Subject: Coffee brewer for offices without a water line

Hello,

We deliver bottled water and coffee to offices and canteens. Many of them have no water pipe near the coffee corner, so they can't use a plumbed brewer. We'd like a countertop filter coffee brewer that works from our water bottles, keeps decanters warm and also gives hot water for tea. We expect to take 2,000 a year. It should be a mid-priced machine.

Our bottles hold 19 litres, weigh about 20 kg full, and are 270 mm across with a 55 mm neck. Our glass decanters hold 1.9 litres. They are 172 mm across and 212 mm tall, 218 mm with the handle, on a 90 mm base. Three must stay hot at once, and staff must be able to take any one without moving another.

One press should fill one decanter within five minutes and then stop by itself. A busy site makes six decanters an hour. Tea water must be available at any time, also while coffee is brewing.

The worktops are 600 mm deep with a wall behind, and we can give the machine 460 mm of width, without the bottle. If the bottle has to be lifted, its seat may be no more than 720 mm above the worktop. The empty machine should weigh 20 kg at most, so that one fitter can place it.

Power is a 220 to 240 V earthed socket (for CEE 7/7 plugs) with 10 A available. The machine must meet IEC 60335-1, which includes standing on a 10° slope without tipping, with a full bottle fitted. Everything that touches water or coffee must be fit for food.

Staff clean it daily. Whatever holds the coffee grounds, and whatever spreads water over them, must come out without tools.

Regards,
Purchasing, beverage service

The designer's answer:

**What the brief comes down to**

- A decanter is 1.9 kg of water heated from about 20 to 93 °C: 1.9 × 4.19 × 73 = 581 kJ.
- The socket gives 10 A, or 2,400 W at 240 V, for brewing, tea and three warmers together.
- The bottle is 20 kg. I design its seat for 223 N (22.7 kg).
- Three decanters side by side take 3 × 172 = 516 mm, but only 460 mm is allowed.

**Where the bottle and the decanters go**

1. *The bottle stands upside down on top.* Beside the machine it would take 270 mm, and one decanter brings that to 442 mm. All three decanters would then stand in one line from front to back, and the rear one would have to be lifted over the two in front. On top, the water also runs by its own weight, so no pump is needed.

2. *Two warmers in front, the third on a step at the right rear, a column at the left rear.* The front warmers are 203 mm apart, which leaves 31 mm between decanters. The deck is 66 mm high and the step 225 mm. On the step, the rear decanter's handle starts about 50 mm above the front decanter's top. It passes over the front one after a lift of 60 mm; from deck level that lift would be 218 mm.

3. *The head overhangs the left front warmer.* It carries the bottle's basin at the front, and the tank hangs behind it in the column. The tank lid stays reachable from above without taking out the basin. The price is a bottle whose axis stands 102 mm in front of the column.

**Hot water without a pump**

4. *A stored tank, not a flow heater.* A flow heater filling a decanter in five minutes needs 581 kJ / 300 s = 1.9 kW. With 300 W for the warmers, that leaves only about 160 W for tea while coffee brews. The tank is 140 mm across and 250 mm deep, and holds π × 69.2² × 249 = 3.7 L up to its flange, almost two decanters. An 1,800 W element reheats one decanter's worth in 5.4 minutes, or 6.4 minutes at 220 V.

5. *The basin keeps the level constant.* Water covers the bottle's mouth at 560 mm above the worktop, and the vacuum in the bottle stops the flow. Cold water runs down a tube almost to the tank floor and pushes hot water out at the lid. Brewing and the faucet have separate ports. A vent hose from lid to basin stays open, so no pressure builds. The ports in the lid would leave all 3.7 L in the tank, so a capped hose hangs from its floor. It is long enough to be drawn out through the service door.

6. *A nozzle and a timer set the volume.* The level stands 112 mm above the 3.3 mm nozzle. That gives 1.48 m/s × 8.55 mm² × 0.65 (assumed flow coefficient) = 8.2 mL/s, or 3.9 minutes for 1.9 L. A momentary switch starts a self-holding timer, which opens a solenoid valve. With the head constant, this needs no volume sensor. The timer holds itself on, so without a stop button only pulling the plug would end a brew early. A normally closed red rocker beside the brew switch cuts the timer's live feed, and the valve shuts.

7. *One screw closes the tank.* A strap over the lid has a centre screw that presses lid, gasket and tank flange onto the head floor. The screw's head seats on the strap, which sets the squeeze: 4.9 mm of gasket goes to 3.7 mm, less what the lid and strap give.

**A cabinet that carries 20 kg on an overhang**

8. *Welded 304 sheet, 1.2 mm.* The bottle's load runs through the head sides into the column's two side webs, which are 190 mm deep at their narrowest. The moment about their middle is 223 × 201 = 44.8 N·m, which bends them to about 3 MPa. The top flanges and spot welds that join the head to them are weaker, and still have to be worked out. Mass settles the thickness: the cabinet has about 1 m² of sheet, so 2 mm would add 6 kg and break the 20 kg limit. The top cover is 1.5 mm and the bottom panel 2 mm.

9. *The front panel carries none of this.* A brace across the column's front takes the overhang into the side webs. The panel's top screw sits in an upright slot, so the head's weight stays off the panel.

10. *The left legs stand outside the cabinet.* The bottle stands over the left half. Legs 18 mm inside the left side, like those on the right, would let the machine tip at about 10.3°, and sooner when screwed out. Two angles of 2 mm sheet, welded to the left side, hold the legs 14 mm outside it, which is 32 mm further out. The centre of gravity lies about 570 mm up, so this gives tan 10.3° + 32 / 570 = 0.238, or 13.4°. With the legs 10 mm out it is 13.2°. A leg carries up to about 250 N on a 13 mm arm, which bends its 32 mm wide angle to about 150 MPa; 304 yields at 210 MPa or more. The jolt of a bottle set down hard isn't in this sum and has to be added.

**Warmers that stay pinched**

11. Each 100 W ring element has to touch its plate. A sheet bracket under it acts as a leaf spring, and screwing in the plate draws the bracket up. This holds the plate's rim on the deck and pinches the element despite scatter in the heights. The plates are enamelled steel.

**Parts that come out by hand**

12. The brew chamber is a PP bowl whose flange slides in two rails, against a stop that centres it under the spray disk. The disk has two ears that turn into slots of a cup, held by a silicone gasket. Both come out without tools, and so does the gasket.

**Making 2,000 a year**

- Cabinet panels, small brackets, strap and rails: laser and press brake, with no tools of their own. Each piece keeps one thickness, with bend radii of one thickness apart from the front panel's 25 mm cove.
- Louvred head sides and warmer brackets: turret punch, then brake. All forms on a piece come from one tool.
- Tank: deep drawn from 0.8 mm 304. Its blank is about 408 mm, 2.9 times the tank's diameter, so it takes three draws and an anneal.
- Lid, recess, cup, spray disk and warmer plates: pressed, with generous radii.
- Bottle ring, basin and chamber: injection moulded PP, with walls mostly 2 to 3 mm and draft.
- Feet (EPDM), lid gasket and spray gasket (silicone): compression moulded. The basin gasket is die-cut foam.
- Legs: cold headed with rolled threads. Hose nipples and nozzle: turned.
- Bought: elements, thermostat, high-limit, timer, valve, faucet, switches, light, fuse, cord, hoses, plugs and fasteners.

**Order of assembly**

1. Weld the base: sides, leg and warmer brackets, brace and back.
2. Weld the head floor with recess, cup, nozzle, rails and stop. Weld it onto the column, then add the control panel and head sides.
3. Fit terminal block, cord gland, fuse holder and timer.
4. Slide in the front panel and fit the step top. Seal its seam with neutral-curing silicone.
5. Lay in the warmer elements and screw in the plates.
6. Lower in the tank, then the lid with its fittings, then the strap.
7. Fit valve, thermostat, faucet, switches and light and connect the wiring, then fit the brew, nozzle, faucet and drain hoses.
8. Set in the basin, connect its hoses and lay on its gasket.
9. Close the bottom; add legs, rear panel and service door.
10. Hook the cover, with its bottle ring, under the head sides and screw it at the rear.
11. Fit spray gasket and disk from below, then slide in the chamber from the front.

**Check against the brief**

- Bottle: met for the neck, 55 mm in a 62 mm throat. The seat is designed for 22.7 kg, but the cover under it and the head's joints aren't yet shown to carry that.
- Three hot decanters, each reachable: met for space. Holding temperature is to be tested.
- One press, under five minutes: 3.9 minutes calculated for the water alone, to be tested. What the grounds hold back and their draining come on top; if that takes too long, the nozzle needs a larger bore.
- Six an hour: heating takes 6.4 of the 10 minutes at 220 V. To be tested with tea drawn as well.
- Tea at any time: met for the flow, through its own port and hose. Its temperature during a brew is to be tested.
- Width 460 mm: met, 449 mm over the feet.
- Worktop 600 mm: met, 566 mm from the pulled faucet lever to the cord's bend behind.
- Bottle seat 720 mm: met, 639 mm, or 649 mm with the legs 10 mm out.
- Mass 20 kg: about 17 kg estimated, to be weighed.
- 10 A: met, 2,100 W / 240 V = 8.75 A, through a CEE 7/7 plug.
- 10° slope: about 13.4° estimated over the left legs' axes, or 13.2° with the legs 10 mm out. To be tested.
- Rest of IEC 60335-1: missed until the tank has a level probe and the warmers have cut-outs, then to be tested.
- Food contact: 304, PP and silicone are chosen for it, with PPSU in the bought valve and faucet; certificates are still needed.
- Tool-free cleaning: met, the chamber slides out and the disk and its gasket come out by hand.
- Mid price: not costed.

**Trade-offs, and what must change**

- There is no level probe or heater switch. The tank must be filled before the plug goes in, and the high-limit on the lid is the only guard against running dry. Whether it trips in time isn't shown. A level probe with a relay must keep the element off until the tank is full. The probe's port among the lid's hoses and a dry place for the relay have to be worked out.
- To drain the tank, the fitter has to pull the mains plug, let the tank cool, lift off the bottle once it is empty, turn the machine round, open the service door, draw out the hose and cut the cable tie on its plug. A bottle left on would run out through the hose as well.
- The warmers have no thermostat. Each needs a thermal cut-out, its trip point to be tested with an empty decanter. Its place on the sprung bracket has to be worked out.
- If a bottle cracks, the overflow hose lets the water out under the machine, onto the worktop. This stays open: we must ask the buyer where the hose can lead.
- The faucet's spout stands just in front of the deck, so drips land on the worktop. A cup has nothing to stand on close below the spout and must be held under water of 93 °C. A cup rest with a drip tray must be added.

The model that follows doesn't have the level probe, its relay, the warmers' cut-outs or the cup rest yet. Each holds up its release until it is made and tested.

design.py (build123d, millimetres) builds the pieces and their assembly, and ends with product, the parts list, where each made piece names the folder of its shop programs. Its other words: bodies: what moves as one, the first standing still; joins: how the copies of a body hold; joints: a tree, each at 0 in the pose drawn; holds_by: the pair that keeps a setting, or hand, or load; lifted: off the floor for this move; stops: copies that meet at the end of a range; followers: pushed along until they touch; cables: drawn only; order: each copy with the way it comes from, and how far; show: about six seconds of the product at work; comes_out: pulls right out; in_place: wound, tied or threaded where it sits; carries: the load of its use; yearly: how many are made in a year; spec: the ratings, loads, sizes and flows of such a product; turn: leaves its place by turning; lead: screwed in along its way. Part 1 of 3:

FILE: design.py
"""Bottled-water decanter coffee brewer with three warmers and a hot water faucet."""
from math import cos, radians, sin, tan

from build123d import *


# Sheet: every brake bend has an inside radius of one thickness
T, HEAVY_T, THICK_T, DRAWN_T = 1.2, 1.5, 2, 0.8
BEND = 2 * T
LIP, WIDE_LIP, LAND = 15, 22, 12  # flange widths
PILOT_D, CLEAR_D, STUD_D = 3.2, 4.5, 4  # holes for 4.2 tapping screws and M4 clinch studs
SCREW_EDGE = 9

# Base
WIDTH, DEPTH, COLUMN_W = 407, 432, 204
BASE_Z, DECK_Z, STEP_Z, COLUMN_Z, COVER_Z = 18, 66, 225, 435, 611
SLOPE_Y, SLOPE, COVE_R = 214, 3.3, 25
BAY_W = COLUMN_W - 2 * T
LEFT_X, RIGHT_X = COLUMN_W / 2, WIDTH - COLUMN_W / 2
BOTTOM_Z, BOTTOM_SCREW_YS, BRACE_H = BASE_Z - THICK_T, (55, 220, 378), 32
PANEL_Z = COLUMN_Z - 12  # the front panel ends low enough to slide in under the rails
LEG_INSET, LEG_Z, FOOT_D, FOOT_H, FOOT_HUB_D, FOOT_HUB_H = 18, 7, 46, 13, 38, 2
LEG_D, LEG_PITCH, LEG_L, LEG_TRAVEL = 8, 1.25, 24, 20  # M8; it levels over 10 and is out at 20
LEG_FLATS, LEG_HEAD_H, LEG_NOTCH_D = 16, 4, 19  # the flanges are notched round the right legs' weld nuts
LEG_OUT, LEG_ARM_L, LEG_ARM_W, LEG_ARM_H = 14, 26, 32, 44  # the left legs stand outside the cabinet, against tipping on a 10 degree slope with a full bottle
NAMEPLATE_W, NAMEPLATE_H, NAMEPLATE_R, NAMEPLATE_T, NAMEPLATE_AT = 82, 80, 6, 0.5, (336, 332)
DOOR_AT, DOOR_W, DOOR_H, DOOR_PITCH = (LEFT_X, 110), 76, 70, 92
VENT_L, VENT_W, VENT_PITCH, VENT_COUNT, VENT_Y, VENT_Z = 40, 5, 12, 10, 400, 395  # air rises through the column
STEP_SCREW_XS, STEP_SCREW_Z = (RIGHT_X - 60, RIGHT_X + 60), STEP_Z - SCREW_EDGE
ACCESS_D, TIMER_HOLE_D, BUSHING_D = 28.6, 50.8, 22.2  # for 1-1/8, 2 and 7/8 inch snap-in plugs and bushings

# Warmers
WARMERS = [(LEFT_X, 101, DECK_Z), (RIGHT_X, 101, DECK_Z), (RIGHT_X, 329, STEP_Z)]
PLATE_R, PLATE_CREST_R, PLATE_FLOOR_R, PLATE_RISE, PLATE_SINK, PLATE_HOLE_D = 73, 61, 53, 7, 1.5, 114
PLATE_LINE = [(0, -PLATE_SINK), (PLATE_FLOOR_R, -PLATE_SINK), (PLATE_CREST_R, PLATE_RISE), (PLATE_R - 2, 0), (PLATE_R, 0)]
PLATE_RADII = [3.2, 4, 3.2]
RING_HEATER_R, RING_HEATER_W, RING_HEATER_H, RING_TAB_X, RING_TAB_Y, RING_END_L = 44, 7, 6.5, 14, 48, 14
BRACKET_W, BRACKET_DROP, BRACKET_FREE = 80, PLATE_SINK + RING_HEATER_H, 2  # its ends are bent 2 degrees further than they sit
DIMPLE_D, DIMPLE_H, BRACKET_HOLE_D = 4, 2.4, 8.1
DIMPLES = PolarLocations(RING_HEATER_R - RING_HEATER_W / 2 - DIMPLE_D / 2 - DIMPLE_H - 0.3, 4, 45).locations
PLATE_STUD_D, PLATE_STUD_PITCH, PLATE_STUD_L, PLATE_NUT_H = 6.35, 0.907, 16, 5.6  # 1/4-28 UNF
STUD_FLANGE_H = 1  # at the foot of an ISO 13918 weld stud

# Head
HEAD_W, HEAD_Y, COVER_LIP, COVER_PLAY = 190, 32, 10, 0.6
CATCH_Y, HOOK_X, HOOK_W, HOOK_FOOT, HOOK_NOSE, HOOK_ANGLE, HOOK_PLAY, COVER_TILT = 52, 84.5, 16, 14, 10, 25, 0.3, 3.5
HEAD_H, INNER_W, FLOOR_Z = COVER_Z - HEAVY_T - COLUMN_Z, HEAD_W - 2 * T, COLUMN_Z + T
LOUVRE_L, LOUVRE_W, LOUVRE_H, LOUVRE_FIRST, LOUVRE_PITCH, LOUVRE_COUNT = 76, 20, 8, (156, 75), (96, 32), (3, 3)
REAR_SCREWS = [(side * (HEAD_W / 2 - SCREW_EDGE), z) for z in (25, HEAD_H - LAND) for side in (-1, 1)]
CONTROL_Z, LIGHT_X, FAUCET_X, SWITCH_XS = 479, -78, 70, [-54 + 22.5 * i for i in range(5)]
SWITCH_HOLE, LIGHT_D, ROCKER_THROW, SWITCH_TAB = (14, 28.6), 12.7, 16, (8, -29)
FAUCET_D, FAUCET_PITCH, FAUCET_HOLE_D, WASHER_D = 11.1, 1.27, 11.9, 41  # 7/16-20 UNF shank
SPOUT_Y, BONNET_Z, LEVER_ARM, LEVER_THROW, FAUCET_TAIL = -34, 20, 7, 25, 34

# Bottle ring and basin
RING_Y, RING_R, RING_FOOT_R, RING_H, THROAT_R, COLLAR_DROP = 133, 78, 69, 28, 31, 33  # throat for a 55 mm bottle neck
BOSS_R, BOSS_D, BOSS_PILOT_D, RING_HOLE_D, RETAINER_W, RETAINER_HOLE_D = 59, 7.4, 2.7, 126, 130, 88  # for 3.5 tapping screws
WALL, DRAFT = 2.5, 1.5  # mouldings
BASIN_W, BASIN_RIM_W, BASIN_R, BASIN_H, BASIN_Z = 154, 168, 24, 98, 603
LEDGE_L, LEDGE_W, BASIN_GASKET_T, WATER_Z = 96, 16, 6, 560
RIM_INSET, GROOVE_LIP, GROOVE_H = (BASIN_W - BASIN_RIM_W) / 2, 1.7, 2.5  # two lips on the rim hold the gasket

# Tank; its ports are measured from its axis
TANK_Y, TANK_R, TANK_H, TANK_RIM_R, TANK_RADII = 345, 70, 250, 81, [12, 4]
TANK_LINE = [(0, -TANK_H), (TANK_R, -TANK_H), (TANK_R, 0), (TANK_RIM_R, 0)]
TANK_HOLE_R = TANK_R + TANK_RADII[1]
SEAL_T, SEAL_SET, LID_GASKET_T, LID_GASKET_SET = 2, 1.6, 4.9, 3.7  # free and squeezed
BEAD_R, BEAD_W, BEAD_TIP, GASKET_WEB, GASKET_LIP, PILOT_L = 76.5, 3, 0.8, 2.2, 1.5, 6
LID_RISE, LID_CROWN_R, LID_FOOT_R, LID_R = 6, 62, 67, 79  # the lid is crowned, so water runs off it
LID_LINE, LID_RADII = [(0, 0), (LID_CROWN_R, 0), (LID_FOOT_R, -LID_RISE), (LID_R, -LID_RISE)], [4, 6]
LID_Z = FLOOR_Z + DRAWN_T + LID_GASKET_SET + LID_RISE
INLET, BREW_PORT, VENT_PORT, FAUCET_PORT, BULB_PORT = (0, -42), (-38, -20), (-14, -22), (46, -12), (-13, 47)
INLET_D, INLET_WALL, INLET_UP, INLET_DOWN = 16, 1, 26, TANK_H - 8
TANK_DRAIN, DRAIN_L = (-30, 0), 162  # a capped hose hangs from the tank's floor and reaches out of the service door
STRAP_TURN, STRAP_L, STRAP_W, STRAP_H, STRAP_SPAN = -45, 212, 22, 18, 192
STRAP_SCREW_L = 10  # its head seats on the strap, which locks it and sets the gasket's squeeze
STRAP_Z = LID_Z + THICK_T + STRAP_SCREW_L - HEAVY_T
HEATER_ON_LID, HEATER_PITCH, FITTING_D = Rot(0, 0, STRAP_TURN) * Pos(0, 25), 30, 12
LIMIT_ON_LID, LIMIT_PITCH, LIMIT_EAR_T = Rot(0, 0, STRAP_TURN) * Pos(0, 48), 28, 1.5
WASHER_T = 0.8  # ISO 7089 M4 washer, and a ring terminal's eye
HEATER_PORTS = [tuple((HEATER_ON_LID * Pos(side * HEATER_PITCH / 2, 0)).position)[:2] for side in (-1, 1)]
NIPPLE_PORTS, FITTING_PORTS = [BREW_PORT, VENT_PORT, FAUCET_PORT], [*HEATER_PORTS, BULB_PORT]

# Hoses and their nipples
HOSE_BORE, HOSE_D, HOSE_BEND, STEM_D, FEED_BORE, FEED_D, FEED_BEND = 8, 14, 20, 9.5, 14, 20, 50  # hoses stretch onto their stems
BARB_D, BARB_TIP_D, BARB_L, BARB_BACK, NIPPLE_L, NECK_L, COLLAR_D = 10.5, 9, 4, 1.2, 18, 2.5, 14
NIPPLE_BORE, NIPPLE_COLLAR, NOZZLE_BORE, NOZZLE_COLLAR = 7, 1.5, 3.3, 3  # the nozzle meters 1.9 L in about 4 minutes
NIPPLE_HOLE_D = BARB_D + 0.1
LID_HOLES = [(INLET, INLET_D + 0.1), *[(at, NIPPLE_HOLE_D) for at in NIPPLE_PORTS], *[(at, FITTING_D + 0.3) for at in FITTING_PORTS]]
SPIGOT_Y = BASIN_W / 2 + 20
FEED_SPIGOT, VENT_SPIGOT, OVERFLOW_SPIGOT = (INLET[0], 523), (VENT_PORT[0], 588), (42, 578)  # x from the middle, z
OVERFLOW_AT, HEAD_BUSHING_AT, DRAIN_AT, DRAIN_D = (70, 417), (-65, 270), (48, 420), 8
OVERFLOW_FALL, TIE_W = 45, 3.6  # the overflow hose runs downhill, and hangs in the head floor by a tie, clear of the counter
VALVE_Y, VALVE_Z, VALVE_L, VALVE_STROKE, VALVE_STUD_XS = 222, 490, 64, 2.5, (22, 40)

# Brew head and chamber
BREW_Y, RECESS_H, RECESS_TOP_R, RECESS_R, RECESS_RIM_R = 110, 16, 46, 60, 72
RECESS_LINE, RECESS_RADII = [(0, RECESS_H), (RECESS_TOP_R, RECESS_H), (RECESS_R, 0), (RECESS_RIM_R, 0)], [4, 4]
CUP_Z, CUP_R, CUP_H, CUP_CORNER = FLOOR_Z + RECESS_H, 27.2, 15, 2
CUP_LINE = [(0, -DRAWN_T), (CUP_R, -DRAWN_T), (CUP_R, -CUP_H)]
DISK_T, DISK_R, EAR_W, EAR_R, DISK_TURN, NOTCH = DRAWN_T, 26.8, 7, 36, 25, 0.7
SPRAY_GASKET_R, SPRAY_GASKET_WALL, SPRAY_GASKET_H, SPRAY_GASKET_SET = CUP_R, 2, 9.5, 8  # snug in the cup; free and squeezed height
SPRAY_LIP_R, SPRAY_LIP_H, SLOT_H = 23.5, 4, 3
DISK_DROP = DRAWN_T + SPRAY_GASKET_SET + DISK_T
DISK_LINE, DISK_RADII = [(0, 0), (4, 0), (7, -2), (13, -2), (16.5, 0), (EAR_R - 5, 0), (EAR_R + 1, -3.5)], [1.6, 2.4, 2.4, 1.6, 1.6]
DISK_HOLES = [(10, -2, 6, 2.5), (20, 0, 4, 2)]  # circle radius, z, count, diameter
BAYONET = [(4, -DISK_DROP), (4, SLOT_H - DISK_DROP), (-15.5, SLOT_H - DISK_DROP), (-15.5, -CUP_H - 1),
           (-7.5, -CUP_H - 1), (-7.5, NOTCH - DISK_DROP), (-4, -DISK_DROP)]  # ears up and a turn to the left free the disk
RAIL_X, RAIL_Y, RAIL_L, RAIL_H, RAIL_TOP, RAIL_LIP, LEAD_IN = 94, 36, 186, 7, 16, 8, (10, 4)
CHAMBER_RIM_R, CHAMBER_R, CHAMBER_FLOOR_R, CHAMBER_H, CHAMBER_RIM_T, OUTLET_D = 91.5, 85, 72, 100, 3, 5
CHAMBER_Z, CHAMBER_TRAVEL, SPOUT_DROP = COLUMN_Z - RAIL_H + T + CHAMBER_RIM_T, 200, 9
HANDLE_W, HANDLE_TIP_W, HANDLE_TOP_Y, HANDLE_TIP_Y, HANDLE_H = 28, 25, -108, -130, 114
STOP_W, GUSSET_T, GUSSET_H = 30, 2.2, 28

# Electrical parts
TIMER_AT = (44, 246, 375)
THERMOSTAT_Y, THERMOSTAT_Z = 242, 588
MOUNT_L, MOUNT_W, MOUNT_PITCH, MOUNT_SLOT_W = 68, 46, 36, 10
MOUNT_X = TIMER_AT[0] - T
BLOCK_AT, BLOCK_PITCH, EARTH_AT, SIDE_BUSHING_AT = (385, 110), 46, (400, 55), (320, 110)  # inside the column, away from the warmers' spills
GLAND_AT, GLAND_D, FUSE_AT, FUSE_D, FUSE_TAB = (80, 45), 16, (42, 45), 12.7, (3, -41)
FLOOR_EARTH_AT, LID_EARTH_AT = (-78, 303), (-42, 10)
CORD_D, COIL_AT, COIL_R, PLUG_D, PLUG_AT = 10, (464, 566), 119, 37, (590, 682)
CORD_LEAD, CORD_BEND, CORD_DROP = 25, 6 * CORD_D, 15  # the cord runs straight through the gland, then turns right in a quarter circle


def slope_y(z, inset=0):
    """Where the sloping front stands at height z, or a line so far behind it."""
    return SLOPE_Y + (z - DECK_Z) * tan(radians(SLOPE)) + inset / cos(radians(SLOPE))


def on_slope(x, z, inset=0):
    """A plane that lies in the sloping front, or so far behind it, and looks out."""
    return Plane((x, slope_y(z, inset), z), (1, 0, 0), (0, -cos(radians(SLOPE)), sin(radians(SLOPE))))


LEGS = [(x, y) for x in (-LEG_OUT, WIDTH - LEG_INSET) for y in (LEG_INSET, DEPTH - LEG_INSET)]
APRON_SCREWS = [(x, SCREW_EDGE) for x in (55, COLUMN_W + LAND, WIDTH - 55)]
BOTTOM_SCREWS = APRON_SCREWS + [(x, y) for x in (SCREW_EDGE, COLUMN_W - SCREW_EDGE, WIDTH - SCREW_EDGE) for y in BOTTOM_SCREW_YS]
STRAP_STUDS = [(side * STRAP_SPAN / 2 * cos(radians(STRAP_TURN)), TANK_Y + side * STRAP_SPAN / 2 * sin(radians(STRAP_TURN))) for side in (-1, 1)]
VALVE_STUDS = [(BREW_PORT[0] + x, VALVE_Y) for x in VALVE_STUD_XS]
SIDE_STUDS = [(BLOCK_AT[0], BLOCK_AT[1] + side * BLOCK_PITCH / 2) for side in (-1, 1)] + [EARTH_AT]
DOOR_SCREWS = [(DOOR_AT[0] + side * DOOR_PITCH / 2, DOOR_AT[1]) for side in (-1, 1)]
TIMER_PLUG, TOP_SCREW = on_slope(TIMER_AT[0], TIMER_AT[2]), on_slope(LEFT_X, PANEL_Z - SCREW_EDGE)
BRACE = on_slope(LEFT_X, COLUMN_Z, T).location * Rot(180, 0, 0)
ABOVE, BELOW = (Align.CENTER, Align.CENTER, Align.MIN), (Align.CENTER, Align.CENTER, Align.MAX)


# ---- Features that many pieces share

def wall(points, radii, t):
    """Section of a bent wall: one face follows the points with these radii, the metal lies to its left."""
    line = [Vector(point) for point in points]
    ways = [(b - a).normalized() for a, b in zip(line, line[1:])]
    with BuildSketch() as section:
        with BuildLine():
            ends = []
            for depth in (0, t):
                shifts = [Vector(-way.Y, way.X) * depth for way in ways]
                here = line[0] + shifts[0]
                for n, radius in enumerate(radii):
                    run = radius * tan(radians(ways[n].get_angle(ways[n + 1]) / 2))
                    straight = Line(here, line[n + 1] - ways[n] * run + shifts[n])
                    here = TangentArc(straight @ 1, line[n + 1] + ways[n + 1] * run + shifts[n + 1], tangent=ways[n]) @ 1
                ends.append((line[0] + shifts[0], Line(here, line[-1] + shifts[-1]) @ 1))
            for across in zip(*ends):
                Line(*across)
        make_face()
    return section.sketch


def turned(points, mode=Mode.ADD):
    """Revolves an outline of (radius, z) points."""
    with BuildSketch(Plane.XZ) as section:
        Polygon(*points, align=None)
    revolve(section.sketch, Axis.Z, mode=mode)


def flange(start, end, leg, t=T, lean=0):
    """Bends a leg up from the edge start-end of a web that lies to the left of it; it leans out by so many degrees."""
    along = Vector(end) - Vector(start)
    plane = Plane(Vector(start), Vector(-along.Y, along.X), along)
    extrude(plane * wall([(-2 * t - leg * tan(radians(lean)), leg), (-2 * t, 0), (0.5, 0)], [2 * t], t), along.length, along)


def tray(x0, y0, x1, y1, front=0, right=0, back=0, left=0, t=T):
    """A web on z = 0 with flanges bent up, by its outside sizes."""
    x0, y0, x1, y1 = x0 + 2 * t * (left > 0), y0 + 2 * t * (front > 0), x1 - 2 * t * (right > 0), y1 - 2 * t * (back > 0)
    corners = [(x0, y0), (x1, y0), (x1, y1), (x0, y1), (x0, y0)]
    with Locations(corners[0]):
        Box(x1 - x0, y1 - y0, t, align=Align.MIN)
    for start, end, leg in zip(corners, corners[1:], (front, right, back, left)):
        if leg:
            flange(start, end, leg, t)


def holes(d, *places, plane=Plane.XY, depth=8):
    """Round holes through a wall that lies near the plane."""
    with Locations(plane), Locations(*places):
        Cylinder(d / 2, depth, mode=Mode.SUBTRACT)


def vents(at):
    with Locations(at), GridLocations(VENT_PITCH, 0, VENT_COUNT, 1):
        Box(VENT_W, VENT_L, 8, mode=Mode.SUBTRACT)


def flip():
    mirror(about=Plane.XY, mode=Mode.REPLACE)


def tabs(*places, length=9):
    """6.3 mm push-on terminals, by their tips; they point along -z."""
    with Locations(*places):
        Box(6.3, 0.8, length + 1, align=ABOVE)


# ---- Base

def side_frame(top, braced=True, legs=True):
    """An L-shaped side in (y, z), flanged under the front panel, the top, the back and the bottom; it leaves room for the brace."""
    low, deck, high, rear = BASE_Z + BEND, DECK_Z - T - BEND, top - BEND, DEPTH - T - BEND
    cove = (slope_y(DECK_Z + COVE_R, -COVE_R), DECK_Z + COVE_R)
    cove_end = cove[1] - (COVE_R + T + BEND) * sin(radians(SLOPE))
    slope_top = top - BRACE_H - T if braced else high - T
    knee, cove_top, nose, slope_end, slope_start = [(slope_y(z, T + BEND), z) for z in (deck, cove_end, high, slope_top, cove_end + BEND)]
    with BuildSketch() as web:
        Polygon((T, low), (rear, low), (rear, high), nose, knee, (T, deck), align=None)
        Polygon(cove, (cove[0], deck), knee, cove_top, align=None)
        with Locations(cove):
            Circle(COVE_R + T, mode=Mode.SUBTRACT)
    extrude(web.sketch, T)
    flange((LIP + T, low), (rear, low), LIP)
    flange((rear, low), (rear, high), LIP)
    flange((rear, high), nose if braced else (slope_y(top) + LIP + T, high), WIDE_LIP)
    flange(slope_end, slope_start, LAND)
    flange((cove[0] - BEND, deck), (BEND, deck), LAND)
    holes(PILOT_D, *[(y, SCREW_EDGE) for y in BOTTOM_SCREW_YS], plane=Plane.XZ.offset(-BASE_Z))
    if legs:
        holes(LEG_NOTCH_D, *[(y, LEG_INSET) for _, y in LEGS[2:]], plane=Plane.XZ.offset(-BASE_Z), depth=BEND)


def make_left_side():
    with BuildPart() as side:
        side_frame(COLUMN_Z, legs=False)
    return side.part


def make_column_side():
    with BuildPart() as side:
        side_frame(COLUMN_Z, legs=False)
        holes(BUSHING_D, SIDE_BUSHING_AT)
        holes(STUD_D, *SIDE_STUDS)
        flip()
    return side.part


def make_right_side():
    with BuildPart() as side:
        side_frame(STEP_Z - T, braced=False)
        flip()
    return side.part


def make_column_brace():  # it takes the head's overhang into the sides' webs, and the front panel's top edge lies on it
    between_flanges = COLUMN_W / 2 - WIDE_LIP - T
    with BuildPart() as brace:
        tray(-BAY_W / 2, BEND, BAY_W / 2, BRACE_H, right=WIDE_LIP, left=WIDE_LIP)
        flange((-between_flanges, BEND), (between_flanges, BEND), LIP, lean=SLOPE)
        holes(PILOT_D, BRACE.inverse() * TOP_SCREW.location)
    return brace.part


def make_back():
    with BuildPart() as back:
        with BuildSketch():
            Polygon((T, BASE_Z), (WIDTH - T, BASE_Z), (WIDTH - T, STEP_Z - BEND), (COLUMN_W, STEP_Z - BEND), (COLUMN_W, COLUMN_Z), (T, COLUMN_Z), align=None)
            with Locations(DOOR_AT):
                RectangleRounded(DOOR_W, DOOR_H, 4, mode=Mode.SUBTRACT)
        extrude(amount=T)
        vents((LEFT_X, VENT_Z))
        holes(PILOT_D, *DOOR_SCREWS, *[(x, STEP_SCREW_Z) for x in STEP_SCREW_XS])
        holes(GLAND_D + 0.3, GLAND_AT)
        holes(FUSE_D + 0.3, FUSE_AT)
    return back.part


def make_service_door():
    with BuildPart() as door:
        with BuildSketch():
            RectangleRounded(DOOR_PITCH + LIP, DOOR_H + LIP, 4)
        extrude(amount=T)
        holes(CLEAR_D, *GridLocations(DOOR_PITCH, 0, 2, 1).locations)
    return door.part

def make_front_panel():
    """Bottom lip, apron, deck and sloping front in one sheet, with a lip under the step."""
    with BuildPart() as panel:
        step = [(slope_y(STEP_Z - T) + y, STEP_Z - T) for y in (LIP, 0)]
        line = [(slope_y(PANEL_Z), PANEL_Z), (SLOPE_Y, DECK_Z), (0, DECK_Z), (0, BASE_Z), (LIP, BASE_Z)]
        extrude(Plane.YZ * wall(line, [COVE_R, BEND, BEND], T), WIDTH, (1, 0, 0))
        with Locations((COLUMN_W, 0, STEP_Z - 2 * BEND)):
            Box(WIDTH, DEPTH, COLUMN_Z, align=Align.MIN, mode=Mode.SUBTRACT)
        lip = wall([*step, (slope_y(STEP_Z - LIP), STEP_Z - LIP)], [BEND], T)
        extrude(Plane.YZ.offset(WIDTH) * lip, WIDTH - COLUMN_W, (-1, 0, 0))
        with BuildSketch(TIMER_PLUG), Locations(TIMER_PLUG.to_local_coords(Vector(COLUMN_W + T, slope_y(STEP_Z), STEP_Z))):
            SlotCenterToCenter(3 * BEND, BEND, 90)  # bend relief
        extrude(amount=2 * LIP, both=True, mode=Mode.SUBTRACT)
        holes(PLATE_HOLE_D, *WARMERS[:2])
        holes(TIMER_HOLE_D, (0, 0), plane=TIMER_PLUG)
        with BuildSketch(TOP_SCREW):  # a slot takes up the scatter of the bends, and keeps the head's weight off the panel
            SlotCenterToCenter(3, CLEAR_D, 90)
        extrude(amount=BEND, both=True, mode=Mode.SUBTRACT)
        holes(PILOT_D, *APRON_SCREWS, plane=Plane.XY.offset(BASE_Z))
        holes(LEG_NOTCH_D, LEGS[2], plane=Plane.XY.offset(BASE_Z))
    return panel.part

def make_step_top():
    """Its rear flange laps over the back, so that spills run off outside."""
    left, front = COLUMN_W + BEND, slope_y(STEP_Z) + T
    with BuildPart() as top:
        tray(left, front, WIDTH, DEPTH + T, back=LIP)
        flange((left, DEPTH - BEND), (left, front), BRACKET_DROP)
        holes(PLATE_HOLE_D, WARMERS[2][:2])
        holes(CLEAR_D, *[(x, SCREW_EDGE) for x in STEP_SCREW_XS], plane=Plane.XZ.offset(-DEPTH))
        flip()
    return top.part


def make_bottom_panel():
    with BuildPart() as panel:
        with BuildSketch():
            with Locations((WIDTH / 2, DEPTH / 2)):
                RectangleRounded(WIDTH - BEND, DEPTH - T, 4)
        extrude(amount=THICK_T)
        holes(CLEAR_D, *BOTTOM_SCREWS)
        holes(LEG_D + 2.5, *LEGS[2:])
        holes(ACCESS_D, *[at[:2] for at in WARMERS])
        holes(HOSE_D + 1, (LEFT_X + OVERFLOW_AT[0], OVERFLOW_AT[1]))
        vents((LEFT_X, VENT_Y))
    return panel.part


def make_warmer_bracket(dimpled=True):  # four dimples centre the element
    """A leaf spring of about 40 N/mm that hangs 1.7 low when free. Screwing the plate in draws it up flat:
    that holds the plate's rim on the deck and pinches the element, whatever the scatter of their heights."""
    with BuildPart() as bracket:
        tray(-BAY_W / 2, -BRACKET_W / 2, BAY_W / 2, BRACKET_W / 2, right=LIP, left=LIP)
        holes(BRACKET_HOLE_D, (0, 0))
        flip()
        if dimpled:
            with Locations(*DIMPLES):
                Cone(DIMPLE_D / 2 + DIMPLE_H, DIMPLE_D / 2, DIMPLE_H, align=ABOVE)
                with Locations((0, 0, -T)):
                    Cone(DIMPLE_D / 2 + DIMPLE_H, DIMPLE_D / 2, DIMPLE_H, align=ABOVE, mode=Mode.SUBTRACT)
    return bracket.part


def make_warmer_plate():
    with BuildPart() as plate:
        revolve(Plane.XZ * wall(PLATE_LINE, PLATE_RADII, DRAWN_T), Axis.Z)
    return plate.part


def make_leg_bracket():  # an angle on the left side's outer face, x = 0
    with BuildPart() as bracket:
        tray(-LEG_ARM_L, -LEG_ARM_W / 2, 0, LEG_ARM_W / 2, right=LEG_ARM_H, t=THICK_T)
        fillet(bracket.edges().filter_by(Axis.Z).group_by(Axis.X)[0], 6)
        holes(LEG_D + 2.5, (-LEG_OUT, 0))
    return bracket.part


def make_leg():
    """A hexagon head on z = 0 and a rolled thread above it."""
    r, blank, top = LEG_D / 2, round(LEG_D - 0.65 * LEG_PITCH, 1) / 2, LEG_HEAD_H + LEG_L
    with BuildPart() as leg:
        with BuildSketch():
            RegularPolygon(LEG_FLATS / 2, 6, major_radius=False)
        extrude(amount=LEG_HEAD_H)
        turned([(0, 0), (blank, 0), (blank, LEG_HEAD_H + 0.7 * LEG_PITCH), (r, LEG_HEAD_H + LEG_PITCH), (r, top), (0, top)])
    return leg.part


def make_foot():
    """It is the leg's handwheel: its socket grips the hexagon."""
    with BuildPart() as foot:
        Cylinder(FOOT_D / 2, FOOT_H - FOOT_HUB_H, align=ABOVE)
        fillet(foot.edges().filter_by(GeomType.CIRCLE).sort_by(Axis.Z)[0], 3)
        Cylinder(FOOT_HUB_D / 2, FOOT_H, align=ABOVE)
        with BuildSketch(Plane.XY.offset(LEG_Z)):
            RegularPolygon(LEG_FLATS / 2 - 0.3, 6, major_radius=False)
        extrude(amount=FOOT_H, mode=Mode.SUBTRACT)
        with Locations((0, 0, LEG_Z + LEG_HEAD_H)), PolarLocations(LEG_FLATS / 2, 3, 30):  # lugs snap over the leg's head
            Box(3, 6, FOOT_H - LEG_Z - LEG_HEAD_H, align=ABOVE)
    return foot.part


def make_nameplate():
    with BuildPart() as plate:
        with BuildSketch():
            RectangleRounded(NAMEPLATE_W, NAMEPLATE_H, NAMEPLATE_R)
        extrude(amount=NAMEPLATE_T)
    return plate.part


def make_control_bracket():  # carries the timer or the thermostat
    with BuildPart() as bracket:
        tray(-MOUNT_X, -MOUNT_W / 2, MOUNT_L - MOUNT_X, MOUNT_W / 2, left=LIP, t=HEAVY_T)
        with BuildSketch():  # the shaft slides out through the open slot
            SlotCenterPoint((0, MOUNT_W / 2), (0, 0), MOUNT_SLOT_W)
        extrude(amount=HEAVY_T, mode=Mode.SUBTRACT)
        holes(CLEAR_D, *GridLocations(MOUNT_PITCH, 0, 2, 1).locations)
    return bracket.part


# ---- Head

def make_head_floor():
    with BuildPart() as floor:
        tray(-INNER_W / 2, HEAD_Y + T, INNER_W / 2, DEPTH - BEND, LIP, LIP, LIP, LIP)
        holes(2 * TANK_HOLE_R, (0, TANK_Y))
        holes(2 * RECESS_R + 4, (0, BREW_Y))
        holes(BUSHING_D, HEAD_BUSHING_AT)
        holes(HOSE_D + 1, OVERFLOW_AT)
        holes(6, *STRAP_STUDS)
        holes(STUD_D, *VALVE_STUDS, FLOOR_EARTH_AT)
        holes(DRAIN_D, DRAIN_AT)
    return floor.part


def make_louvre():  # straight-ended hood of the turret's louvre tool
    with BuildPart() as hood:
        with BuildSketch(Plane.YZ):
            Polygon((-LOUVRE_W / 2, 0), (LOUVRE_W / 2, 0), (-LOUVRE_W / 2, LOUVRE_H), align=None)
        extrude(amount=LOUVRE_L / 2, both=True)
        with BuildSketch(Plane.XZ):
            Trapezoid(LOUVRE_L, LOUVRE_H, 45, align=(Align.CENTER, Align.MIN))
        extrude(amount=LOUVRE_W, both=True, mode=Mode.INTERSECT)
    return hood.part


def make_head_side(right=True, louvred=True):
    """In (y, height above the column); the outer face is z = 0."""
    hood = make_louvre()
    with BuildPart() as side:
        tray(HEAD_Y, 0, DEPTH - T, HEAD_H - BEND, right=LIP)
        flange((DEPTH - T - BEND, HEAD_H - BEND), (CATCH_Y, HEAD_H - BEND), COVER_LIP)
        holes(PILOT_D, *[(z, SCREW_EDGE) for _, z in REAR_SCREWS[::2]], plane=Plane.YZ.offset(DEPTH - T))
        flip()
        if louvred:
            with Locations(LOUVRE_FIRST), GridLocations(*LOUVRE_PITCH, *LOUVRE_COUNT, align=Align.MIN):
                add(hood)
                add(Pos(0, 0, -T) * hood, mode=Mode.SUBTRACT)
        if not right:
            flip()
    return side.part


def make_control_panel():
    """Its top flange lies low, so that the cover can tilt."""
    edge, high, between_hooks = INNER_W / 2 - BEND, HEAD_H - HEAVY_T - BEND, HOOK_X - HOOK_W / 2 - BEND
    with BuildPart() as panel:
        tray(-edge, 0, edge, high)
        flange((edge, LIP + T), (edge, high), LIP)
        flange((-edge, high), (-edge, LIP + T), LIP)
        flange((between_hooks, high), (-between_hooks, high), COVER_LIP)
        with Locations((0, CONTROL_Z - COLUMN_Z)):
            holes(LIGHT_D, (LIGHT_X, 0))
            holes(FAUCET_HOLE_D, (FAUCET_X, 0))
            with Locations(*[(x, 0) for x in SWITCH_XS]):
                Box(*SWITCH_HOLE, 4 * T, mode=Mode.SUBTRACT)
        flip()
    return panel.part


def make_rear_panel():
    with BuildPart() as panel:
        tray(-HEAD_W / 2, 0, HEAD_W / 2, HEAD_H - BEND)
        holes(CLEAR_D, *REAR_SCREWS)
    return panel.part


def make_top_cover():
    half, rear = HEAD_W / 2 + COVER_PLAY + HEAVY_T, DEPTH + HEAVY_T
    with BuildPart() as cover:
        tray(-half, HEAD_Y - COVER_PLAY - HEAVY_T, half, rear, COVER_LIP, COVER_LIP, WIDE_LIP, COVER_LIP, HEAVY_T)
        holes(RING_HOLE_D, (0, RING_Y))
        holes(CLEAR_D, *[(x, HEAD_H + HEAVY_T - z) for x, z in REAR_SCREWS[2:]], plane=Plane.XZ.offset(-rear))
        flip()
    return cover.part


def make_cover_hook():  # its nose runs under the head side's top flange and holds the cover down on the basin gasket
    knee = Vector(-(T + HOOK_PLAY) / tan(radians(HOOK_ANGLE)), 0)
    line = [knee + Vector(HOOK_NOSE, 0).rotate(Axis.Z, -HOOK_ANGLE), knee, knee - Vector(HOOK_FOOT, 0)]
    with BuildPart() as hook:
        extrude(Plane.YZ * wall(line, [2 * HEAVY_T], HEAVY_T), HOOK_W / 2, both=True)
    return hook.part


def make_bottle_ring():
    """Flared rim, funnel and collar; it stands on the cover at z = 0."""
    foot, throat = RING_FOOT_R, THROAT_R
    funnel = [(foot - WALL, 15), (throat + 0.5, -3)]
    with BuildPart() as ring:
        with Locations((0, 0, -HEAVY_T)), PolarLocations(BOSS_R, 4, 45):  # screw bosses
            Cone(BOSS_D / 2 - 0.2, BOSS_D / 2, 13, align=ABOVE)
            Cylinder(BOSS_PILOT_D / 2, 9, align=ABOVE, mode=Mode.SUBTRACT)
        turned([*[(r + 0.5, z - 1) for r, z in funnel], (throat, RING_H)], Mode.SUBTRACT)
        with BuildSketch(Plane.XZ) as section:
            Polygon((foot, 0), (foot + 0.5, 19), (RING_R, RING_H - WALL), (RING_R, RING_H), (RING_R - 3, RING_H), (foot - 2, 20), *funnel,
                    (throat, -COLLAR_DROP), (throat + 2, -COLLAR_DROP), (throat + 3, -5), (foot - 3, 11.5), (foot - WALL, 0), align=None)
            fillet(section.vertices().filter_by(lambda v: round(v.Y) in (19, 20, -3)), 4)
        revolve(axis=Axis.Z)
    return ring.part


def make_ring_retainer():
    with BuildPart() as plate:
        with BuildSketch():
            RectangleRounded(RETAINER_W, RETAINER_W, BASIN_R)
        extrude(amount=-HEAVY_T)
        holes(RETAINER_HOLE_D, (0, 0))
        holes(4, *PolarLocations(BOSS_R, 4, 45).locations)
    return plate.part


def make_basin_ledge():
    with BuildPart() as ledge:
        tray(0, -LEDGE_L / 2, LEDGE_W, LEDGE_L / 2, left=LIP)
        flip()
    return ledge.part


def basin_outline(inset=0):
    with BuildSketch() as outline:
        RectangleRounded(BASIN_W - 2 * inset, BASIN_W - 2 * inset, BASIN_R - inset)
    return outline.sketch


def make_basin_form(inset=0):
    """The pan's outside, or its inside one wall further in."""
    with BuildPart() as form:
        extrude(Pos(0, 0, WALL) * basin_outline(inset), -(BASIN_H + WALL - inset), taper=DRAFT)
        fillet(form.edges().group_by(Axis.Z)[0], 7 - inset)
    return form.part


def make_basin():  # hangs by its rim at z = 0
    outside, inside = make_basin_form(), make_basin_form(WALL)
    spigots = [(FEED_SPIGOT, INLET_D), (VENT_SPIGOT, STEM_D), (OVERFLOW_SPIGOT, STEM_D)]
    with BuildPart() as basin:
        add(outside)
        extrude(basin_outline(RIM_INSET), WALL)
        with GridLocations(BASIN_W, LEDGE_L + 3.6, 2, 2):  # ribs that straddle the ledges
            Box(8, 1.6, 3, align=BELOW)
        for (x, z), d in spigots:
            with Locations(Pos(x, SPIGOT_Y, z - BASIN_Z) * Rot(90, 0, 0)):
                Cone(d / 2, d / 2 + 0.4, 26, align=ABOVE)
                Cone(d / 2 - 1.5, d / 2 - 1.8, 30, align=ABOVE, mode=Mode.SUBTRACT)
        add(inside, mode=Mode.SUBTRACT)
        for inset in (RIM_INSET, WALL - GROOVE_LIP):
            extrude(Pos(0, 0, WALL) * (basin_outline(inset) - basin_outline(inset + GROOVE_LIP)), GROOVE_H)
    return basin.part


def make_basin_gasket():  # soft sponge in the rim's groove: about 100 N squeeze it, 20 N at the cover's rear edge
    with BuildPart() as gasket:
        extrude(basin_outline(RIM_INSET + GROOVE_LIP) - basin_outline(WALL - GROOVE_LIP), BASIN_GASKET_T)
    return gasket.part


# ---- Tank

def make_tank():
    with BuildPart() as tank:
        revolve(Plane.XZ * wall(TANK_LINE, TANK_RADII, DRAWN_T), Axis.Z)
        holes(NIPPLE_HOLE_D, (*TANK_DRAIN, -TANK_H))
    return tank.part


def make_tank_lid():
    with BuildPart() as lid:
        revolve(Plane.XZ * wall(LID_LINE, LID_RADII, THICK_T), Axis.Z)
        for at, d in LID_HOLES:
            holes(d, at)
    return lid.part


def make_ring(outside, bore, height):
    with BuildPart() as ring:
        with BuildSketch():
            Circle(outside / 2)
            Circle(bore / 2, mode=Mode.SUBTRACT)
        extrude(amount=height)
    return ring.part


def make_lid_gasket():  # 40 Shore A
    """It is stretched over the lid's rim, and its pilot centres both in the tank. The bead seals with about 330 N."""
    over, pilot = LID_GASKET_SET + THICK_T, TANK_R - 1
    with BuildPart() as gasket:
        turned([(pilot - GASKET_WEB, GASKET_WEB), (BEAD_R - BEAD_W / 2, GASKET_WEB), (BEAD_R - BEAD_TIP / 2, LID_GASKET_T),
                (BEAD_R + BEAD_TIP / 2, LID_GASKET_T), (BEAD_R + BEAD_W / 2, GASKET_WEB), (LID_R, GASKET_WEB), (LID_R, over),
                (LID_R - GASKET_LIP, over), (LID_R - GASKET_LIP, over + GASKET_LIP), (TANK_RIM_R, over + GASKET_LIP), (TANK_RIM_R, 0),
                (pilot, 0), (pilot, -PILOT_L), (pilot - 1.2, -PILOT_L - 3), (pilot - GASKET_WEB, -PILOT_L - 3)])
    return gasket.part


def make_fitting_seal():
    return make_ring(FITTING_D + 7, FITTING_D, SEAL_T)


def make_inlet_tube():
    return make_ring(INLET_D, INLET_D - 2 * INLET_WALL, INLET_UP + INLET_DOWN)


def make_lid_strap():
    with BuildPart() as strap:
        tray(-STRAP_L / 2, -STRAP_W / 2, STRAP_L / 2, STRAP_W / 2, front=STRAP_H, back=STRAP_H, t=HEAVY_T)
        holes(6.6, *GridLocations(STRAP_SPAN, 0, 2, 1).locations)
        holes(8.7, (0, 0))
    return strap.part


def nipple_outline(collar):
    """From the barb's tip to the collar, which lies under z = 0."""
    stem, barb = STEM_D / 2, BARB_D / 2
    return [(BARB_TIP_D / 2, NIPPLE_L), (barb, NIPPLE_L - BARB_L), (stem, NIPPLE_L - BARB_L - BARB_BACK), (stem, NECK_L + 0.5),
            (barb, NECK_L), (barb, 0), (COLLAR_D / 2, 0), (COLLAR_D / 2, -collar)]


def make_hose_nipple(bore=NIPPLE_BORE, collar=NIPPLE_COLLAR):
    with BuildPart() as nipple:
        turned([(bore / 2, NIPPLE_L), *nipple_outline(collar), (bore / 2, -collar)])
    return nipple.part


# ---- Brew head

def make_brew_nozzle():
    return make_hose_nipple(NOZZLE_BORE, NOZZLE_COLLAR)


def make_brew_recess():  # pressed apart from the head floor and welded in
    with BuildPart() as recess:
        revolve(Plane.XZ * wall(RECESS_LINE, RECESS_RADII, DRAWN_T), Axis.Z)
        holes(NIPPLE_HOLE_D, (0, 0, RECESS_H))
    return recess.part


def make_brew_cup():
    with BuildPart() as cup:
        revolve(Plane.XZ * wall(CUP_LINE, [CUP_CORNER], DRAWN_T), Axis.Z)
        holes(NIPPLE_HOLE_D, (0, 0))
        for turn in (0, 180):
            with BuildSketch(Plane.YZ.rotated((0, 0, turn))):
                Polygon(*BAYONET, align=None)
            extrude(amount=2 * CUP_R, mode=Mode.SUBTRACT)
    return cup.part


def make_spray_gasket():
    """50 Shore A. Its lip, on z = 0, bends against the cup's floor and keeps the disk's ears in their notches with about 10 N."""
    outside = [(SPRAY_LIP_R, 0), (SPRAY_GASKET_R, SPRAY_LIP_H), (SPRAY_GASKET_R, SPRAY_GASKET_H)]
    with BuildPart() as gasket:
        turned([*outside, *[(r - SPRAY_GASKET_WALL, z) for r, z in outside[::-1]]])
    return gasket.part

def disk_outline(stock=0):
    with BuildSketch() as outline:
        Circle(DISK_R + stock)
        RectangleRounded(2 * (EAR_R + stock), EAR_W + 2 * stock, 2)
    return outline.sketch


def make_spray_disk():
    with BuildPart() as disk:
        revolve(Plane.XZ * wall(DISK_LINE, DISK_RADII, DISK_T), Axis.Z)
        extrude(disk_outline(), 5, both=True, mode=Mode.INTERSECT)
        for r, _, count, d in DISK_HOLES:
            holes(d, *PolarLocations(r, count, 180 / count).locations)
    return disk.part


def make_rail(right=True):
    """A channel whose lower lip is bent down at the front to lead the chamber in."""
    with BuildPart() as rail:
        line = [(-RAIL_LIP, -RAIL_H), (0, -RAIL_H), (0, 0), (-RAIL_TOP, 0)]
        extrude(Plane.XZ * wall(line, [BEND, BEND], T), RAIL_L, (0, 1, 0))
        lead = [(-LEAD_IN[0], -RAIL_H - LEAD_IN[1]), (-BEND, -RAIL_H), (T, -RAIL_H)]
        extrude(Plane.YZ.offset(-RAIL_LIP) * wall(lead, [T], T), RAIL_LIP - BEND, (1, 0, 0))
        if not right:
            mirror(about=Plane.YZ, mode=Mode.REPLACE)
    return rail.part


def make_chamber_stop():
    with BuildPart() as stop:
        tray(-STOP_W / 2, 0, STOP_W / 2, LIP, front=RAIL_H + T)
        flip()
    return stop.part


def make_chamber_form(inset=0):
    """The bowl's outside, or its inside one wall further in."""
    with BuildPart() as form:
        with BuildSketch(Plane.XZ) as section:
            Polygon((0, 0), (0, inset - CHAMBER_H - 5), (CHAMBER_FLOOR_R - inset, inset - CHAMBER_H), (CHAMBER_R - inset, 0), align=None)
            fillet(section.vertices().sort_by(Axis.X)[-2], 14 - inset)
        revolve(axis=Axis.Z)
    return form.part

def make_brew_chamber():
    """Its rim is z = 0."""
    outside, inside = make_chamber_form(), make_chamber_form(WALL)
    with BuildPart() as handle:
        for z, y, w, thick in ((0, HANDLE_TOP_Y, HANDLE_W, 16), (-HANDLE_H, HANDLE_TIP_Y, HANDLE_TIP_W, 10)):
            with BuildSketch(Plane.XY.offset(z)), Locations((0, y)):
                Rectangle(w, thick, align=(Align.CENTER, Align.MIN))
        loft()
        for z, y, w in ((-CHAMBER_RIM_T, HANDLE_TOP_Y, HANDLE_W), (-HANDLE_H, HANDLE_TIP_Y, HANDLE_TIP_W)):  # hollow back
            with BuildSketch(Plane.XY.offset(z)), Locations((0, y + WALL)):
                Polygon((4 - w / 2, 0), (w / 2 - 4, 0), (w / 2 - 1.8, 15), (1.8 - w / 2, 15), align=None)
        loft(mode=Mode.SUBTRACT)
    with BuildPart() as chamber:
        add(outside)
        Cylinder(CHAMBER_RIM_R, CHAMBER_RIM_T, align=BELOW)
        with Locations((0, (HANDLE_TOP_Y - CHAMBER_R + 10) / 2)):
            Box(HANDLE_W - 0.2, -HANDLE_TOP_Y - CHAMBER_R, CHAMBER_RIM_T, align=BELOW)
        add(handle.part)
        with BuildSketch(Plane.XY.offset(-WALL)), Locations((0, HANDLE_TOP_Y + 5)):  # gussets tie the handle to the bowl
            with GridLocations(HANDLE_W - GUSSET_T - 0.6, 0, 2, 1):
                Rectangle(GUSSET_T, GUSSET_H, align=(Align.CENTER, Align.MIN))
        extrude(amount=-GUSSET_H, taper=0.6)
        add(inside, mode=Mode.SUBTRACT)
        with Locations((0, 0, -CHAMBER_H - 3)), PolarLocations(34, 8):  # ribs keep the filter off the floor
            with Locations(Rot(0, -4, 0) * Pos(0, 0, 2)):
                Box(48, 1.6, 3.5, align=ABOVE)
        with Locations((0, 0, 5 - CHAMBER_H - SPOUT_DROP)):  # drip spout
            Cone(OUTLET_D / 2 + 1.5, OUTLET_D / 2 + 2, 5, align=BELOW)
            holes(OUTLET_D, (0, 0), depth=12)
    return chamber.part


def make_faucet_washer():  # the outer ring round the faucet's flange
    return make_ring(WASHER_D, FAUCET_HOLE_D, HEAVY_T)


# ---- Bought parts, to their outside sizes

def make_pan_screw(d, length, head_d, head_h, point):
    with BuildPart() as screw:
        turned([(0, -length), (0.1 * d if point > 1 else 0.39 * d, -length), (d / 2, point - length), (d / 2, 0), (head_d / 2, 0),
                (head_d / 2, 0.55 * head_h), (0.32 * head_d, head_h), (0, head_h)])
        with Locations((0, 0, head_h)), PolarLocations(0, 2, 0, 180):
            Box(head_d / 2, d / 5, head_h, mode=Mode.SUBTRACT)
    return screw.part


def make_nut(d, flats, height, pilot=0):
    with BuildPart() as nut:
        with BuildSketch():
            RegularPolygon(flats / 2, 6, major_radius=False)
        extrude(amount=height)
        if pilot:
            Cylinder(pilot / 2, 1, align=BELOW)
        Hole(d / 2)
    return nut.part


def make_turned(*points):
    with BuildPart() as part:
        turned(points)
    return part.part


def make_dome_nut():
    with BuildPart() as nut:
        add(make_nut(6, 10, 4.8))
        turned([(3, 4.8), (4.75, 4.8), (4.75, 7.25), (4.1, 9.6), (2.4, 11.4), (0, 12), (0, 7.2), (3, 7.2)])
    return nut.part


def make_stud(d, length):
    return make_turned((0, 0), (d / 2, 0), (d / 2, length - 0.5), (d / 2 - 0.5, length), (0, length))


def make_weld_stud(d, length):
    with BuildPart() as stud:
        add(make_stud(d, length))
        Cylinder(d / 2 + 0.75, STUD_FLANGE_H, align=ABOVE)
    return stud.part


def make_snap_in(hole, t, bore=0):
    """A button plug, or with a bore a cable bushing, for a hole in sheet of thickness t."""
    r = hole / 2 - 0.1
    inside = [(bore / 2, -t - 5), (bore / 2, 1.5)] if bore else [(r - 1, -t - 5), (r - 1, 0), (0, 0), (0, 1.5)]
    return make_turned((r + 1, 1.5), (r + 2, 0), (r, 0), (r, -t), (r + 0.5, -t - 0.1), (r - 0.4, -t - 5), *inside)


def make_gland():
    with BuildPart() as gland:
        add(make_nut(CORD_D, 19, 3.5))
        turned([(0, -8), (8, -8), (8, 1), (7.6, 1), (7.6, 5.5), (10.6, 5.5), (10.6, 19.5), (7.6, 25), (0, 25)])
        Hole(CORD_D / 2)
    return gland.part


def make_fuse_holder():
    """Its slotted cap stands outside the panel, whose face is z = 0."""
    r, (y, tip) = FUSE_D / 2, FUSE_TAB
    with BuildPart() as holder:
        turned([(0, 7), (5.5, 7), (5.5, 2.5), (7.5, 2.5), (7.5, 0), (r, 0), (r, -12), (5.5, -12), (5.5, tip + 9), (0, tip + 9)])
        with Locations((0, 0, 7)):
            Box(7, 1.2, 3, mode=Mode.SUBTRACT)
        tabs((0, -y, tip), (0, y, tip))
    return holder.part


def make_plug():
    """CEE 7/7: pins of 4.8, 19 apart; the cord enters at z = 0."""
    with BuildPart() as plug:
        turned([(0, 0), (10, 0), (12, 2), (12, 24), (15, 24), (17, 28), (17, 34), (PLUG_D / 2, 34), (PLUG_D / 2, 38), (17.5, 38), (17.5, 54), (0, 54)])
        with Locations((0, 0, 54)), GridLocations(0, 19, 1, 2):
            Cylinder(2.4, 19, align=ABOVE)
        with Locations((0, 0, 54)):  # the earth's side clips and socket
            with GridLocations(35, 0, 2, 1):
                Box(3, 4.5, 15, align=BELOW, mode=Mode.SUBTRACT)
            with Locations((-10, 0)):
                Cylinder(2.5, 16, align=BELOW, mode=Mode.SUBTRACT)
    return plug.part


def make_switch():
    w, h = SWITCH_HOLE
    with BuildPart() as switch:
        Box(19, 34, 2.5, align=ABOVE)
        Box(w - 0.2, h - 0.2, 20, align=BELOW)
        with BuildSketch(Plane.YZ):  # snap wings
            Polygon((-h / 2 - 0.5, -T), (1 - h / 2, -10), (h / 2 - 1, -10), (h / 2 + 0.5, -T), align=None)
        extrude(amount=3, both=True)
        with Locations((0, 0, -3)):
            Box(12.2, 26, 6, align=ABOVE, mode=Mode.SUBTRACT)
        Cylinder(1, w - 0.2, rotation=(0, 90, 0))
        tabs(*[(0, side * SWITCH_TAB[0], SWITCH_TAB[1]) for side in (-1, 1)])
    return switch.part


def make_rocker():
    """It lies on one half of its underside when off, and on the other when on."""
    on = [Vector(y, -3).rotate(Axis.Z, ROCKER_THROW) for y in (0, 11.5)]
    with BuildPart() as rocker:
        with BuildSketch(Plane.YZ):
            Polygon((-11.5, -3), (0, -3), *on, (11, 7), (0, 4), (-11.5, 3.5), align=None)
            Circle(1.05, mode=Mode.SUBTRACT)
        extrude(amount=5.9, both=True)
    return rocker.part


def make_ready_light():
    r = LIGHT_D / 2 - 0.1
    with BuildPart() as light:
        turned([(0, 3), (5, 3), (7.5, 1.5), (7.5, 0), (r, 0), (r, -T), (r + 0.5, -T - 0.1), (r - 0.3, -8), (r - 0.3, -20), (0, -20)])
        tabs(*[(0, y, SWITCH_TAB[1]) for y in (-3, 3)])
    return light.part


def make_faucet():
    """The shank runs along +y from its flange; the seat lies above the spout."""
    with BuildPart() as faucet:
        with Locations(Rot(90, 0, 0)):
            add(make_turned((0, -SPOUT_Y), (7.5, -SPOUT_Y), (8.5, 6), (14, 2), (14, 0), (FAUCET_D / 2, 0), (FAUCET_D / 2, -14),
                            (STEM_D / 2, -14), (STEM_D / 2, -FAUCET_TAIL), (0, -FAUCET_TAIL)))
        with Locations((0, SPOUT_Y)):
            add(make_turned((0, -24), (6, -24), (7, -10), (10.5, -6), (10.5, 12), (12, 12), (12, BONNET_Z - 2), (10, BONNET_Z), (0, BONNET_Z)))
            with Locations((0, LEVER_ARM + 1, BONNET_Z)):
                Box(14, 14, 3, align=BELOW)
            with Locations((0, LEVER_ARM, BONNET_Z + 5)):
                Box(5, 5, 10)
                Cylinder(1.5, 14, rotation=(0, 90, 0))
            add(make_turned((0, -24), (3.5, -24), (3.5, -3), (8, -3), (8, 8), (2.55, 8), (2.55, BONNET_Z), (0, BONNET_Z)), mode=Mode.SUBTRACT)
            Cylinder(3, FAUCET_TAIL - SPOUT_Y, rotation=(-90, 0, 0), align=ABOVE, mode=Mode.SUBTRACT)
    return faucet.part


def make_faucet_stem():
    """The seat cup, and the stem whose cross pin lies on the lever."""
    with BuildPart() as stem:
        turned([(0, -3), (6, -3), (6, 3), (2.5, 3), (2.5, BONNET_Z + 13), (0, BONNET_Z + 13)])
        with Locations((0, 0, BONNET_Z + 11)):
            Cylinder(1, 12, rotation=(0, 90, 0))
    return stem.part


def make_faucet_lever():
    """About its pivot; the heel meets the bonnet when the paddle is lifted."""
    heel = [Vector(y, -5).rotate(Axis.Z, LEVER_THROW) for y in (0, 6.5)]
    with BuildPart() as lever:
        with BuildSketch(Plane.YZ):
            Polygon((-21, -5), (0, -5), *heel, (6, 5), (-21, 5), (-25, 1), (-33, -42), (-29, -42), align=None)
            Circle(1.55, mode=Mode.SUBTRACT)
        extrude(amount=13, both=True)
        with BuildSketch(Plane.XZ):
            Polygon((-13, -42), (13, -42), (7, -5), (7, 5), (-7, 5), (-7, -5), align=None)
        extrude(amount=40, both=True, mode=Mode.INTERSECT)
        with Locations((0, -2)):
            Box(5.4, 24, 20, mode=Mode.SUBTRACT)
    return lever.part


def make_valve():
    """The water runs along y; the coil lies to the left, and the foot stands on the head floor."""
    drop = VALVE_Z - FLOOR_Z
    with BuildPart() as valve:
        Box(20, 26, 22)
        Cylinder(STEM_D / 2, VALVE_L, rotation=(90, 0, 0))
        with Locations((-25, 0)):
            Box(34, 26, 26)
        with Locations((0, 0, -drop)):
            Box(2, 20, drop, align=ABOVE)
            Box(VALVE_STUD_XS[1] + 7, 20, 2, align=(Align.MIN, Align.CENTER, Align.MIN))
            holes(CLEAR_D, *[(x, 0) for x in VALVE_STUD_XS])
        with Locations(Rot(90, 0, 0)):
            tabs((-34, 0, -22), (-22, 0, -22))
            holes(6.5, (0, 0, VALVE_L / 2 - 2), (0, 0, -VALVE_L / 2 - 4.5), depth=VALVE_L)
        with Locations(Rot(0, -90, 0)):  # seat, chamber and the plunger's bore
            add(make_turned((0, 0), (2, 0), (2, 4.5), (9, 4.5), (9, 9), (3.55, 9), (3.55, 30 + VALVE_STROKE), (0, 30 + VALVE_STROKE)), mode=Mode.SUBTRACT)
            holes(4, (0, 6.5, 3), depth=6)
    return valve.part


def make_control(width, terminals):
    """Timer or thermostat: the case lies under z = 0, and the shaft stands through the bracket."""
    with BuildPart() as control:
        Box(MOUNT_W, width, 24, align=BELOW)
        Cylinder(3, 9, align=ABOVE)
        with GridLocations(MOUNT_PITCH, 0, 2, 1):
            Cylinder(2, 9, align=BELOW, mode=Mode.SUBTRACT)
        with Locations(Pos(0, -width / 2, -12) * Rot(-90, 0, 0)):
            tabs(*[(x, 0, -9) for x in terminals])
    return control.part


def make_tank_element():
    """It hangs in the lid by two M12 x 1 bushes; their collars' faces are z = 0."""
    half = HEATER_PITCH / 2
    with BuildPart() as element:
        with BuildLine():
            leg = [(0, -1), (0, -INLET_DOWN), (-HEATER_PITCH, -INLET_DOWN), (-HEATER_PITCH, -60)]
            FilletPolyline(*[(-half, y, z) for y, z in leg], *[(half, y, z) for y, z in leg[::-1]], radius=14)
        with BuildSketch(Plane((-half, 0, -1))):
            Circle(4)
        sweep()
        with GridLocations(HEATER_PITCH, 0, 2, 1):
            Cylinder(FITTING_D / 2 + 3.5, 2, align=BELOW)
            Cylinder(FITTING_D / 2, 12, align=ABOVE)
            Cylinder(3.5, 16, align=ABOVE)
            tabs((0, 0, 15))
    return element.part
